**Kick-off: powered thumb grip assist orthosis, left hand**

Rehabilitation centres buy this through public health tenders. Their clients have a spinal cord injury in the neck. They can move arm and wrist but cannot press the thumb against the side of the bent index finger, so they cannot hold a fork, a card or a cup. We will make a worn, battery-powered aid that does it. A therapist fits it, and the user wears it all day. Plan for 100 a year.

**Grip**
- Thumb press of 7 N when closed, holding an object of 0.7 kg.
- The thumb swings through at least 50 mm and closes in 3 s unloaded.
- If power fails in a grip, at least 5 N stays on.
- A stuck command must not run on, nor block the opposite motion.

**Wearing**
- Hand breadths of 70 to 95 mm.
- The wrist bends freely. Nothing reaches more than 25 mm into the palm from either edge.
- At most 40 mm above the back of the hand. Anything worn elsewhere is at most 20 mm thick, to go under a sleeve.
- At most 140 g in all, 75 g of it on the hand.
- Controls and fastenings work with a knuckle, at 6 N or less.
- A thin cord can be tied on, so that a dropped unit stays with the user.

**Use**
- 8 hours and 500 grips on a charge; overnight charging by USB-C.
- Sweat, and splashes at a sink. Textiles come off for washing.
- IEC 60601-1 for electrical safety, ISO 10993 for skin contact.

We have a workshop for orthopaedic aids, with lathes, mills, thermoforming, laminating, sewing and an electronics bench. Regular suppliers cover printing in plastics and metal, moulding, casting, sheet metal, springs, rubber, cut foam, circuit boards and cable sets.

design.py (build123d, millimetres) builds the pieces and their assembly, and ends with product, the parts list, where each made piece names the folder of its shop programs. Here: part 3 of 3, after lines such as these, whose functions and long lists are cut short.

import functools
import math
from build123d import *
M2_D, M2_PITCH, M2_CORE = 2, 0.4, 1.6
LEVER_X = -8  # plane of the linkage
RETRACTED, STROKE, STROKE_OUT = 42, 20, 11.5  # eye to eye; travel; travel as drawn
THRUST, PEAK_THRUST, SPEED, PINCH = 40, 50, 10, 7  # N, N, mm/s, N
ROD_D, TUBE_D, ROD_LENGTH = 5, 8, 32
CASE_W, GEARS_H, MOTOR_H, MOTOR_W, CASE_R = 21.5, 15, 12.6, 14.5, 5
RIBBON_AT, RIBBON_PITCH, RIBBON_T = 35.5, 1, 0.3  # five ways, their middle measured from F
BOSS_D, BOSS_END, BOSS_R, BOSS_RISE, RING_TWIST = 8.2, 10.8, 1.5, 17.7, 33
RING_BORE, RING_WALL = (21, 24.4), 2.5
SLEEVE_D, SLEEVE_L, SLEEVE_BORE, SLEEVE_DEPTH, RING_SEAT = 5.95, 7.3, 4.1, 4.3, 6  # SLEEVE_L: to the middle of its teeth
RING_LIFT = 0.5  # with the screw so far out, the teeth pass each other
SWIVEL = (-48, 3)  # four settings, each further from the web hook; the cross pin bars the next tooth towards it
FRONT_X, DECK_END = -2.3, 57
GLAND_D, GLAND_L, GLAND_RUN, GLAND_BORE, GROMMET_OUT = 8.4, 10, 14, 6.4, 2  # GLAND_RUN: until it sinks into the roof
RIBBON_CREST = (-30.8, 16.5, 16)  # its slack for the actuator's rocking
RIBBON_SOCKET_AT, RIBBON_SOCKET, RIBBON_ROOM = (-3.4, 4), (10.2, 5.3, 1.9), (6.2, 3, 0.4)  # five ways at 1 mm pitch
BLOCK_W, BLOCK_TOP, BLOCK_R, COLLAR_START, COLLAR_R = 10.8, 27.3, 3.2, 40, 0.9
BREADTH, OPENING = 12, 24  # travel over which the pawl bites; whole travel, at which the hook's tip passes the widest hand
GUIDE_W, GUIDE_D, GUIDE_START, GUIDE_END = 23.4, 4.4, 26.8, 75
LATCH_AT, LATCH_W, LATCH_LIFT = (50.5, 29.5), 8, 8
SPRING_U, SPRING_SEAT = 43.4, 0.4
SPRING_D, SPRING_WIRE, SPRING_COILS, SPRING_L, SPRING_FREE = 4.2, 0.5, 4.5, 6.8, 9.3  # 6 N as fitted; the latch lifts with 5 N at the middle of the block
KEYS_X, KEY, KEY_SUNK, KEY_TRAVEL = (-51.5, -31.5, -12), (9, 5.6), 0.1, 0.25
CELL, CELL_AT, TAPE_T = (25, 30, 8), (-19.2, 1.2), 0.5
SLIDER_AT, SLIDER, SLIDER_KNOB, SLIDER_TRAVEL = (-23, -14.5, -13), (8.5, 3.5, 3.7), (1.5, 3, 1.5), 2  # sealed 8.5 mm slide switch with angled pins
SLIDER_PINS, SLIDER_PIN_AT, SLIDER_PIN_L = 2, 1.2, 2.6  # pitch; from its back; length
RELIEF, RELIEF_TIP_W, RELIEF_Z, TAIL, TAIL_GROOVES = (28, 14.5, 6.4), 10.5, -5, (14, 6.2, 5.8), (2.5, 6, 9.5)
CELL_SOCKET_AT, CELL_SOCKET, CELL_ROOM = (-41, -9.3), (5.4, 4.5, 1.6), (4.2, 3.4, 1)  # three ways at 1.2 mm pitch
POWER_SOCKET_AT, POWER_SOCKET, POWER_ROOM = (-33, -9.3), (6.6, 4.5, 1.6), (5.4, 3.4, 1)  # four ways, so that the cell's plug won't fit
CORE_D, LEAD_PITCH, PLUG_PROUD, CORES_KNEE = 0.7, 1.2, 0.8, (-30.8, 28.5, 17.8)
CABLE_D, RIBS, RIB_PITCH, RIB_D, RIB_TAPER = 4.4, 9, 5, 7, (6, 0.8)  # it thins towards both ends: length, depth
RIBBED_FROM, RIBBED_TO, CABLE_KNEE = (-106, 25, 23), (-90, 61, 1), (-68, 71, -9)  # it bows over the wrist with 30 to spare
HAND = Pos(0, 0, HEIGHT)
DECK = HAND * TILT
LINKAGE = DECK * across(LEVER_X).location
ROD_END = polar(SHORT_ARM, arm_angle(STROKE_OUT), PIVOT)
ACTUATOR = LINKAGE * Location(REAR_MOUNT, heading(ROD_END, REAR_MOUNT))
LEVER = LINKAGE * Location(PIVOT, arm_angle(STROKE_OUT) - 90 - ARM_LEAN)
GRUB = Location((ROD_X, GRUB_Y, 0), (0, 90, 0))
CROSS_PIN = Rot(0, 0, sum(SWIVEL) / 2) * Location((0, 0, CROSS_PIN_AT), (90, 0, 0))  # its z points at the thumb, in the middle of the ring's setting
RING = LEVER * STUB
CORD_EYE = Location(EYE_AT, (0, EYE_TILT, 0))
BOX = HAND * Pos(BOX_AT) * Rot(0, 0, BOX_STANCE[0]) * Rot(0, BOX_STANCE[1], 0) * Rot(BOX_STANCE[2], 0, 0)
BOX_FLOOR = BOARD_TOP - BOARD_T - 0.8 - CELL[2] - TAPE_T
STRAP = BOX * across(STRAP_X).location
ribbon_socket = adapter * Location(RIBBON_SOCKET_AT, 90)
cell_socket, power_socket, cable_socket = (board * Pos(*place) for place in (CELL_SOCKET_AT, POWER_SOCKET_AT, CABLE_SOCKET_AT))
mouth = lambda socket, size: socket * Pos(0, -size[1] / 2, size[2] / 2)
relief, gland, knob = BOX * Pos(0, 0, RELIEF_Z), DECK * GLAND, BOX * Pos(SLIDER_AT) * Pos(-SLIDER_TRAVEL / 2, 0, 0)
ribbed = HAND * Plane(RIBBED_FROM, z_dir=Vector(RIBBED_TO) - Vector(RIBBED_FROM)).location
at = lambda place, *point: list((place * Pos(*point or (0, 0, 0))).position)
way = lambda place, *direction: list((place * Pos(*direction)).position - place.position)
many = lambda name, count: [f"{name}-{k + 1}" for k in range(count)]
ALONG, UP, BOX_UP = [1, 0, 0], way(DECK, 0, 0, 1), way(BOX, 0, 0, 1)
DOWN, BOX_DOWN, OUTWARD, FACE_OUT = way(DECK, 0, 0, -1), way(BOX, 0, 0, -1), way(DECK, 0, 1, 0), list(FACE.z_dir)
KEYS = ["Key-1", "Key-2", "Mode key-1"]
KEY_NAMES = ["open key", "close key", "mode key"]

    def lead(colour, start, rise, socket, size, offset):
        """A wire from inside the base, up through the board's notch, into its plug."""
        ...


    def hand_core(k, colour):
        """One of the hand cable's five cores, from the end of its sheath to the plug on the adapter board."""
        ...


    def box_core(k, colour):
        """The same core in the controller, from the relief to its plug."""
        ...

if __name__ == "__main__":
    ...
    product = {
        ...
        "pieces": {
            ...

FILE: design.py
            "Loop tape": {"bought": "loop tape 25 mm", "material": "fabric", "finish": "#141414 fabric", "grams": 0.4},
        },
        "bodies": {
            "frame": ["Hand bracket-1"],
            "actuator": ["Actuator case-1"],
            "push rod": ["Actuator rod-1"],
            "lever": ["Lever head-1", *many("Pivot bush", 2), "Fork pin-1", "Set screw-1", "Lever rod-1", "Ring sleeve-1", "Ring pin-1"],
            "ring": ["Thumb ring-1", "Ring hub-1"],
            "ring screw": ["Ring screw-1"],
            "clasp": ["Clasp-1", "Clasp liner-1", "Guide bar-1", "Guide screw-1", "Stop insert-1", "Stop screw-1"],
            "latch": ["Latch-1", "Latch pin-1"],
            "power knob": ["Power knob-1", "Power slider-1"],
            **{name: [copy, f"Key plunger-{k + 1}"] for k, (name, copy) in enumerate(zip(KEY_NAMES, KEYS))},
        },
        "joins": [
            *[[copy, "Hand bracket-1", "press"] for copy in many("Face insert", 3)],
            ["Ring hub-1", "Thumb ring-1", "press"],
            *[[copy, "Cover-1", "press"] for copy in many("Cover insert", 4)],
            *[[copy, "Controller lid-1", "press"] for copy in many("Box insert", 4) + ["Ready lamp-1", "Charge lamp-1"]],
            *[[copy, "Lever head-1", "press"] for copy in many("Pivot bush", 2) + ["Fork pin-1"]],
            ["Ring pin-1", "Lever rod-1", "press"], ["Ring sleeve-1", "Lever rod-1", "glue"], ["Latch pin-1", "Latch-1", "press"], ["Stop insert-1", "Clasp-1", "press"],
            ["Hatch-1", "Cover-1", "snap"], ["Cord eye-1", "Cover-1", "glue"],
            ["Padding-1", "Hand bracket-1", "glue"], ["Web liner-1", "Hand bracket-1", "glue"], ["Clasp liner-1", "Clasp-1", "glue"],
            ["Keypad film-1", "Controller lid-1", "glue"], ["Key seal-1", "Controller lid-1", "glue"],
            ["Cell tape-1", "Controller base-1", "glue"], ["Cell-1", "Cell tape-1", "glue"],
            ["Power switch-1", "Controller base-1", "glue"], ["Power slider-1", "Power knob-1", "glue"], ["Gasket-1", "Controller base-1", "glue"],
            ["Switch potting-1", "Controller base-1", "glue"], ["Switch potting-1", "Power switch-1", "glue"], ["Port seal-1", "Charging socket-1", "press"],
            *[[copy, "Controller board-1", "solder"] for copy in many("Key switch", 3) + ["Cable socket-1", "Charging socket-1", "Cell socket-1", "Power socket-1"]],
            ["Ribbon socket-1", "Adapter board-1", "solder"], ["Core socket-1", "Adapter board-1", "solder"],
            *[[f"{name} plug-1", f"{name} socket-1", "press"] for name in ("Cable", "Core", "Cell", "Power")],  # held by contact springs
            *[[copy, "Strap-1", "sew"] for copy in ("Strap loop-1", "Hook tape-1", "Loop tape-1")],
        ],
        "joints": [
            {"name": "rear mount", "type": "hinge", "on": "frame", "moves": "actuator", "at": at(ACTUATOR), "axis": ALONG},
            {"name": "stroke", "type": "slide", "on": "actuator", "moves": "push rod", "at": at(LINKAGE, *ROD_END), "axis": way(ACTUATOR, -1, 0, 0),
             "range": [-STROKE_OUT, STROKE - STROKE_OUT]},  # the controller stops it just inside both ends
            {"name": "pivot", "type": "hinge", "on": "frame", "moves": "lever", "at": at(LEVER), "axis": ALONG},
            {"name": "ring screw", "type": "screw", "on": "lever", "moves": "ring screw", "at": at(RING, 0, 0, SLEEVE_L), "axis": way(RING, 0, 0, 1),
             "pitch": M2_PITCH, "range": [0, 360 * (SLEEVE_L - SLEEVE_DEPTH) / M2_PITCH], "comes_out": True},
            {"name": "swivel", "type": "turn-slide", "on": "lever", "moves": "ring", "at": at(RING, 0, 0, SLEEVE_L / 2), "axis": way(RING, 0, 0, 1),
             "range": {"slide": [0, RING_LIFT], "turn": list(SWIVEL)}, "after": {"ring screw": 360 * RING_LIFT / M2_PITCH, "swivel.slide": RING_LIFT},
             "holds_by": ["Ring hub-1", "Ring sleeve-1"]},
            {"name": "latch", "type": "hinge", "on": "frame", "moves": "latch", "at": at(LINKAGE, *LATCH_AT), "axis": ALONG, "range": [0, LATCH_LIFT]},
            {"name": "breadth", "type": "slide", "on": "frame", "moves": "clasp", "at": at(DECK, LEVER_X, DECK_END, GUIDE_W), "axis": OUTWARD,
             "range": [0, OPENING], "after": {"latch": LATCH_LIFT}, "holds_by": ["Latch-1", "Clasp-1"]},
            {"name": "power", "type": "slide", "on": "frame", "moves": "power knob", "at": at(BOX, *SLIDER_AT), "axis": way(BOX, 1, 0, 0),
             "range": [0, SLIDER_TRAVEL], "holds_by": ["Power switch-1", "Power knob-1"]},
            *[{"name": name, "type": "slide", "on": "frame", "moves": name, "at": at(BOX, x, 0, 0), "axis": BOX_DOWN, "range": [0, KEY_TRAVEL],
               "holds_by": [f"Key switch-{k + 1}", f"Key plunger-{k + 1}"]} for k, (name, x) in enumerate(zip(KEY_NAMES, KEYS_X))],
        ],
        "loops": [{"between": ["push rod", "lever"], "at": at(LINKAGE, *ROD_END), "axis": ALONG}],
        "drives": [{"joint": "stroke", "by": ["Actuator case-1", "Actuator rod-1"], "rated": THRUST, "peak": PEAK_THRUST, "speed": SPEED}],
        "tools": [{"on": "Thumb ring-1", "at": at(RING, 0, -BOSS_RISE, 20), "payload_kg": 0.7}],
        "stops": [
            *[{"joint": "swivel.turn", "at": end, "between": ["Thumb ring-1", "Ring pin-1"]} for end in SWIVEL],
            {"joint": "swivel.slide", "at": 0, "between": ["Ring hub-1", "Ring sleeve-1"]}, {"joint": "swivel.slide", "at": RING_LIFT, "between": ["Ring hub-1", "Ring screw-1"]},
            {"joint": "latch", "at": 0, "between": ["Latch-1", "Clasp-1"]}, {"joint": "latch", "at": LATCH_LIFT, "between": ["Latch-1", "Cover-1"]},
            {"joint": "breadth", "at": 0, "between": ["Clasp-1", "Cover-1"]}, {"joint": "breadth", "at": OPENING, "between": ["Stop screw-1", "Hand bracket-1"]},
            *[{"joint": "power", "at": end, "between": ["Power knob-1", "Power switch-1"]} for end in (0, SLIDER_TRAVEL)],
            *[{"joint": name, "at": KEY_TRAVEL, "between": [f"Key plunger-{k + 1}", f"Key switch-{k + 1}"]} for k, name in enumerate(KEY_NAMES)],
        ],
        "springs": [{"copy": "Latch spring-1", "from": ["frame", at(DECK, LEVER_X, SPRING_U, BLOCK_TOP - SPRING_SEAT)],
                     "to": ["latch", at(DECK, LEVER_X, SPRING_U, BLOCK_TOP - SPRING_SEAT + SPRING_L)]}],

        # Rails: VBAT, 3.7 V from the cell, 1.2 A at stall, through a 1.5 A fuse; VSYS, the same behind a 4 A MOSFET; VMOT, 6.2 V 0.6 A from the
        # step-up converter, which leaves 6 V at the motor; 3.3 V 50 mA from the regulator; VBUS, 5 V 0.2 A from USB-C, for the charger.
        # Stop: the power switch -> three leads -> that MOSFET's gate. At off its contact shorts the gate to VBAT, so no leak can bring the drive
        # back, and a broken lead means off (10 k). USB-C is the only socket that can be reached.
        # Power plug: way 1 black (on, ground), way 2 white (the switch's common, gate), way 3 red (off, VBAT); way 4 is empty.
        # Motor (0.28 to 0.44 A at work, 0.55 A at stall): 4 A MOSFET bridge with a current shunt -> cable socket 1 and 5 -> hand cable -> adapter board -> ribbon.
        # The controller ends a grip by current and position. Behind it each direction has a timer in hardware, which cuts a standing command
        # after 5 to 7 s (a loaded stroke takes 3.5) and leaves the other direction free, so the thumb still opens.
        # Potentiometer: feed, wiper and return on cores 2 to 4 -> analogue input of the radio controller. A resistor at each end and a
        # pull-down put every broken core outside the readings of the stroke, and the controller then holds.
        # Cell thermistor: third cell lead -> charger. There is no brake: screw and gears hold 35 N, which is 7.9 N at the closed ring.
        "cables": [
            {"d": CABLE_D, "finish": "black rubber", "through": [
                ["frame", at(relief, RELIEF[0] + TAIL[0], 0, 0), way(relief, 1, 0, 0)], ["frame", at(ribbed), way(ribbed, 0, 0, 1)],
                ["frame", at(ribbed, 0, 0, RIBS * RIB_PITCH), way(ribbed, 0, 0, 1)],
                ["frame", at(HAND, *CABLE_KNEE), list(gland.position - (HAND * Pos(RIBBED_TO)).position)],
                ["frame", at(gland, 0, 0, GROMMET_OUT), way(gland, 0, 0, -1)], ["frame", at(gland, 0, 0, -GLAND_L), way(gland, 0, 0, -1)]]},
            *[core(k, colour) for core in (hand_core, box_core) for k, colour in enumerate(("red", "yellow", "purple", "orange", "black"))],
            *[{"d": RIBBON_T, "finish": "#c9872b plastic", "through": [
                ["actuator", at(ACTUATOR, k * RIBBON_PITCH - RIBBON_AT, 0, TUBE_D / 2 - CASE_W), [-1, 0, 0]],
                ["frame", at(DECK * Pos(RIBBON_CREST), 0, k * RIBBON_PITCH, 0), [-1, 0, 0]],
                ["frame", at(mouth(ribbon_socket, RIBBON_SOCKET), k * RIBBON_PITCH, 1, 0), way(ribbon_socket, 0, 1, 0)]]} for k in range(-2, 3)],
            *[lead(colour, (CELL_AT[0] - CELL[0] / 2, -12.5 + k, BOX_FLOOR + 5), 0, cell_socket, CELL_SOCKET, LEAD_PITCH * (1 - k))
              for k, colour in enumerate(("yellow", "black", "red"))],
            *[lead(colour, (SLIDER_AT[0] + k * SLIDER_PINS, SLIDER_AT[1] - SLIDER_PIN_AT + side, SLIDER_AT[2] + SLIDER[2] / 2 + 1.2), 0, power_socket, POWER_SOCKET, LEAD_PITCH * (k - 0.5))
              for k, side, colour in ((-1, 0, "black"), (0, -0.5, "white"), (1, 0.5, "red"))],
        ],
        "order": [
            {"put": ["Hand bracket-1"]},
            {"put": many("Face insert", 3), "from": FACE_OUT, "travel": 6},
            {"group": "drive", "steps": [
                {"put": ["Lever head-1"]},
                {"put": ["Pivot bush-1"], "from": ALONG, "travel": 6},
                {"put": ["Pivot bush-2"], "from": [-1, 0, 0], "travel": 6},
                {"group": "rod", "steps": [
                    {"put": ["Lever rod-1"]},
                    {"put": ["Ring sleeve-1"], "from": way(RING, 0, 0, 1), "travel": 8},
                    {"put": ["Ring pin-1"], "from": way(RING * CROSS_PIN, 0, 0, 1), "travel": 10}]},
                {"put": ["@rod"], "from": way(LEVER, 0, -1, 0), "travel": 14},
                {"put": ["Set screw-1"], "from": way(LEVER * GRUB, 0, 0, 1), "travel": 5},
                {"put": ["Actuator case-1", "Actuator rod-1"], "from": way(ACTUATOR, 1, 0, 0), "travel": 15},
                {"put": ["Fork pin-1"], "from": ALONG, "travel": 10}]},
            {"put": ["@drive"], "from": UP, "travel": 50},
            {"put": ["Pivot pin-1"], "from": ALONG, "travel": 16},
            {"put": ["Pivot pin-2"], "from": [-1, 0, 0], "travel": 12},
            {"group": "adapter", "steps": [
                {"put": ["Adapter board-1"]},
                {"put": ["Ribbon socket-1", "Core socket-1"], "from": UP, "travel": 6}]},
            {"put": ["@adapter"], "from": UP, "travel": 25},
            {"put": many("Board screw", 2), "from": UP, "travel": 10},
            # With the deck still open the ribbon is pushed home, and the finished, tested cable is laid in and plugged
            {"put": ["Cable grommet-1"], "from": UP, "travel": 12},
            {"put": ["Core plug-1"], "from": UP, "travel": 8},
            {"group": "cover", "steps": [
                {"put": ["Cover-1"]},
                {"put": many("Cover insert", 4), "from": DOWN, "travel": 8},
                {"put": ["Cord eye-1"], "from": way(CORD_EYE, -1, 0, 0), "travel": 10},
                {"put": ["Hatch-1"], "from": UP, "travel": 8}]},
            {"put": ["@cover"], "from": UP, "travel": 30},
            {"put": many("Cover screw", 4), "from": DOWN, "travel": 10},
            {"put": ["Front plate-1"], "from": FACE_OUT, "travel": 8},
            {"put": many("Face screw", 3), "from": FACE_OUT, "travel": 10},
            {"group": "clasp", "steps": [
                {"put": ["Clasp-1"]},
                {"put": ["Stop insert-1"], "from": [-1, 0, 0], "travel": 6},
                {"put": ["Guide bar-1"], "from": way(DECK, 0, -1, 0), "travel": 22},
                {"put": ["Guide screw-1"], "from": OUTWARD, "travel": 14},
                {"put": ["Clasp liner-1"], "from": ALONG, "travel": 12}]},
            {"put": ["@clasp"], "from": OUTWARD, "travel": 35},
            {"put": ["Stop screw-1"], "from": [-1, 0, 0], "travel": 8},
            {"put": ["Latch spring-1"], "from": UP, "travel": 8},
            {"put": ["Latch-1"], "from": UP, "travel": 12},
            {"put": ["Latch pin-1"], "from": ALONG, "travel": 12},
            {"group": "ring", "steps": [
                {"put": ["Thumb ring-1"]},
                {"put": ["Ring hub-1"], "from": way(RING, 0, 0, -1), "travel": 12}]},
            {"put": ["@ring"], "from": way(RING, 0, 0, 1), "travel": 12},
            {"put": ["Ring screw-1"], "from": way(RING, 0, 0, 1), "travel": 8},
            {"put": ["Padding-1"], "from": DOWN, "travel": 6},
            {"put": ["Web liner-1"], "from": ALONG, "travel": 28},
            {"group": "base", "steps": [
                {"put": ["Controller base-1"]},
                {"put": ["Power switch-1", "Power knob-1"], "path": [way(BOX, 0, 5, 0), way(BOX, 0, 0, 12)]},
                {"put": ["Switch potting-1"], "in_place": "poured"},
                {"put": ["Power slider-1"], "from": way(BOX, 0, -1, 0), "travel": 6},
                {"put": ["Gasket-1"], "from": BOX_UP, "travel": 6},
                {"put": ["Cell tape-1"], "from": BOX_UP, "travel": 14},
                {"put": ["Cell-1"], "from": BOX_UP, "travel": 14}]},
            {"put": ["@base"], "from": BOX_UP, "travel": 20},
            {"group": "board", "steps": [
                {"put": ["Controller board-1"]},
                {"put": many("Key switch", 3) + many("Key plunger", 3) + ["Cable socket-1", "Charging socket-1", "Cell socket-1", "Power socket-1"], "from": BOX_UP, "travel": 6},
                {"put": ["Port seal-1"], "from": way(BOX, -1, 0, 0), "travel": 5}]},
            {"put": ["@board"], "from": BOX_UP, "travel": 10},
            {"put": ["Cell plug-1", "Power plug-1"], "path": [way(BOX, 0, -3.6, 0), way(BOX, 0, 0, 8)]},
            {"put": ["Cable plug-1"], "path": [way(BOX, 0, -3.6, 0), way(BOX, 0, 0, 8)]},
            {"put": ["Cable relief-1"], "from": BOX_UP, "travel": 10},
            {"put": ["Ribbed sleeve-1"], "in_place": "threaded"},  # it comes on the cable, as do the reliefs and plugs
            {"group": "lid", "steps": [
                {"put": ["Controller lid-1"]},
                {"put": many("Box insert", 4), "from": BOX_DOWN, "travel": 6},
                {"put": KEYS, "from": BOX_DOWN, "travel": 8},
                {"put": ["Key seal-1"], "from": BOX_DOWN, "travel": 8},
                {"put": ["Ready lamp-1", "Charge lamp-1"], "from": BOX_UP, "travel": 8},
                {"put": ["Keypad film-1"], "from": BOX_UP, "travel": 5}]},
            {"put": ["@lid"], "from": BOX_UP, "travel": 12},
            {"put": many("Screw seal", 4), "from": BOX_DOWN, "travel": 4},
            {"put": many("Box screw", 4), "from": BOX_DOWN, "travel": 18},
            # The strap is sewn complete, and then slipped through the slit in the base; it is listed piece by piece
            {"put": ["Strap loop-1"], "from": BOX_UP, "travel": 20},
            {"put": ["Strap-1"], "in_place": "threaded"},
            {"put": ["Hook tape-1"], "from": way(STRAP, 0, 0, 1), "travel": 30},
            {"put": ["Loop tape-1"], "from": way(STRAP, 0, 0, 1), "travel": 30},
        ],
        "show": [
            {"move": {"latch": LATCH_LIFT}, "seconds": 0.2},
            {"move": {"breadth": OPENING}, "seconds": 0.5},
            {"move": {"breadth": 0}, "seconds": 0.5},
            {"move": {"latch": 0, "open key": KEY_TRAVEL}, "seconds": 0.2},
            {"move": {"stroke": -STROKE_OUT}, "seconds": 1.3},
            {"move": {"open key": 0, "close key": KEY_TRAVEL}, "seconds": 0.2},
            {"move": {"stroke": STROKE - STROKE_OUT}, "seconds": 2},
            {"move": {"close key": 0}, "seconds": 0.7},
            {"move": {"stroke": 0}, "seconds": 0.8},
        ],
        "stands": False,
        # The watts are those at stall; a day of 500 grips takes about 1.2 of the cell's 2 Wh. The work is 7 N at 58 mm from the pivot.
        "spec": {"grams": 120, "volts": 3.7, "watts": 4, "run_hours": 8,
                 "work": [{"drive": "stroke", "by": "motor", "out": "pivot", "travel": 77, "newtons": 406, "rated": THRUST}],
                 "loads": [{"on": "Thumb ring-1", "newtons": PINCH, "way": [0, -0.76, 0.65], "at": at(RING, -RING_BORE[0] / 2, -BOSS_RISE, 27)}]},
    }
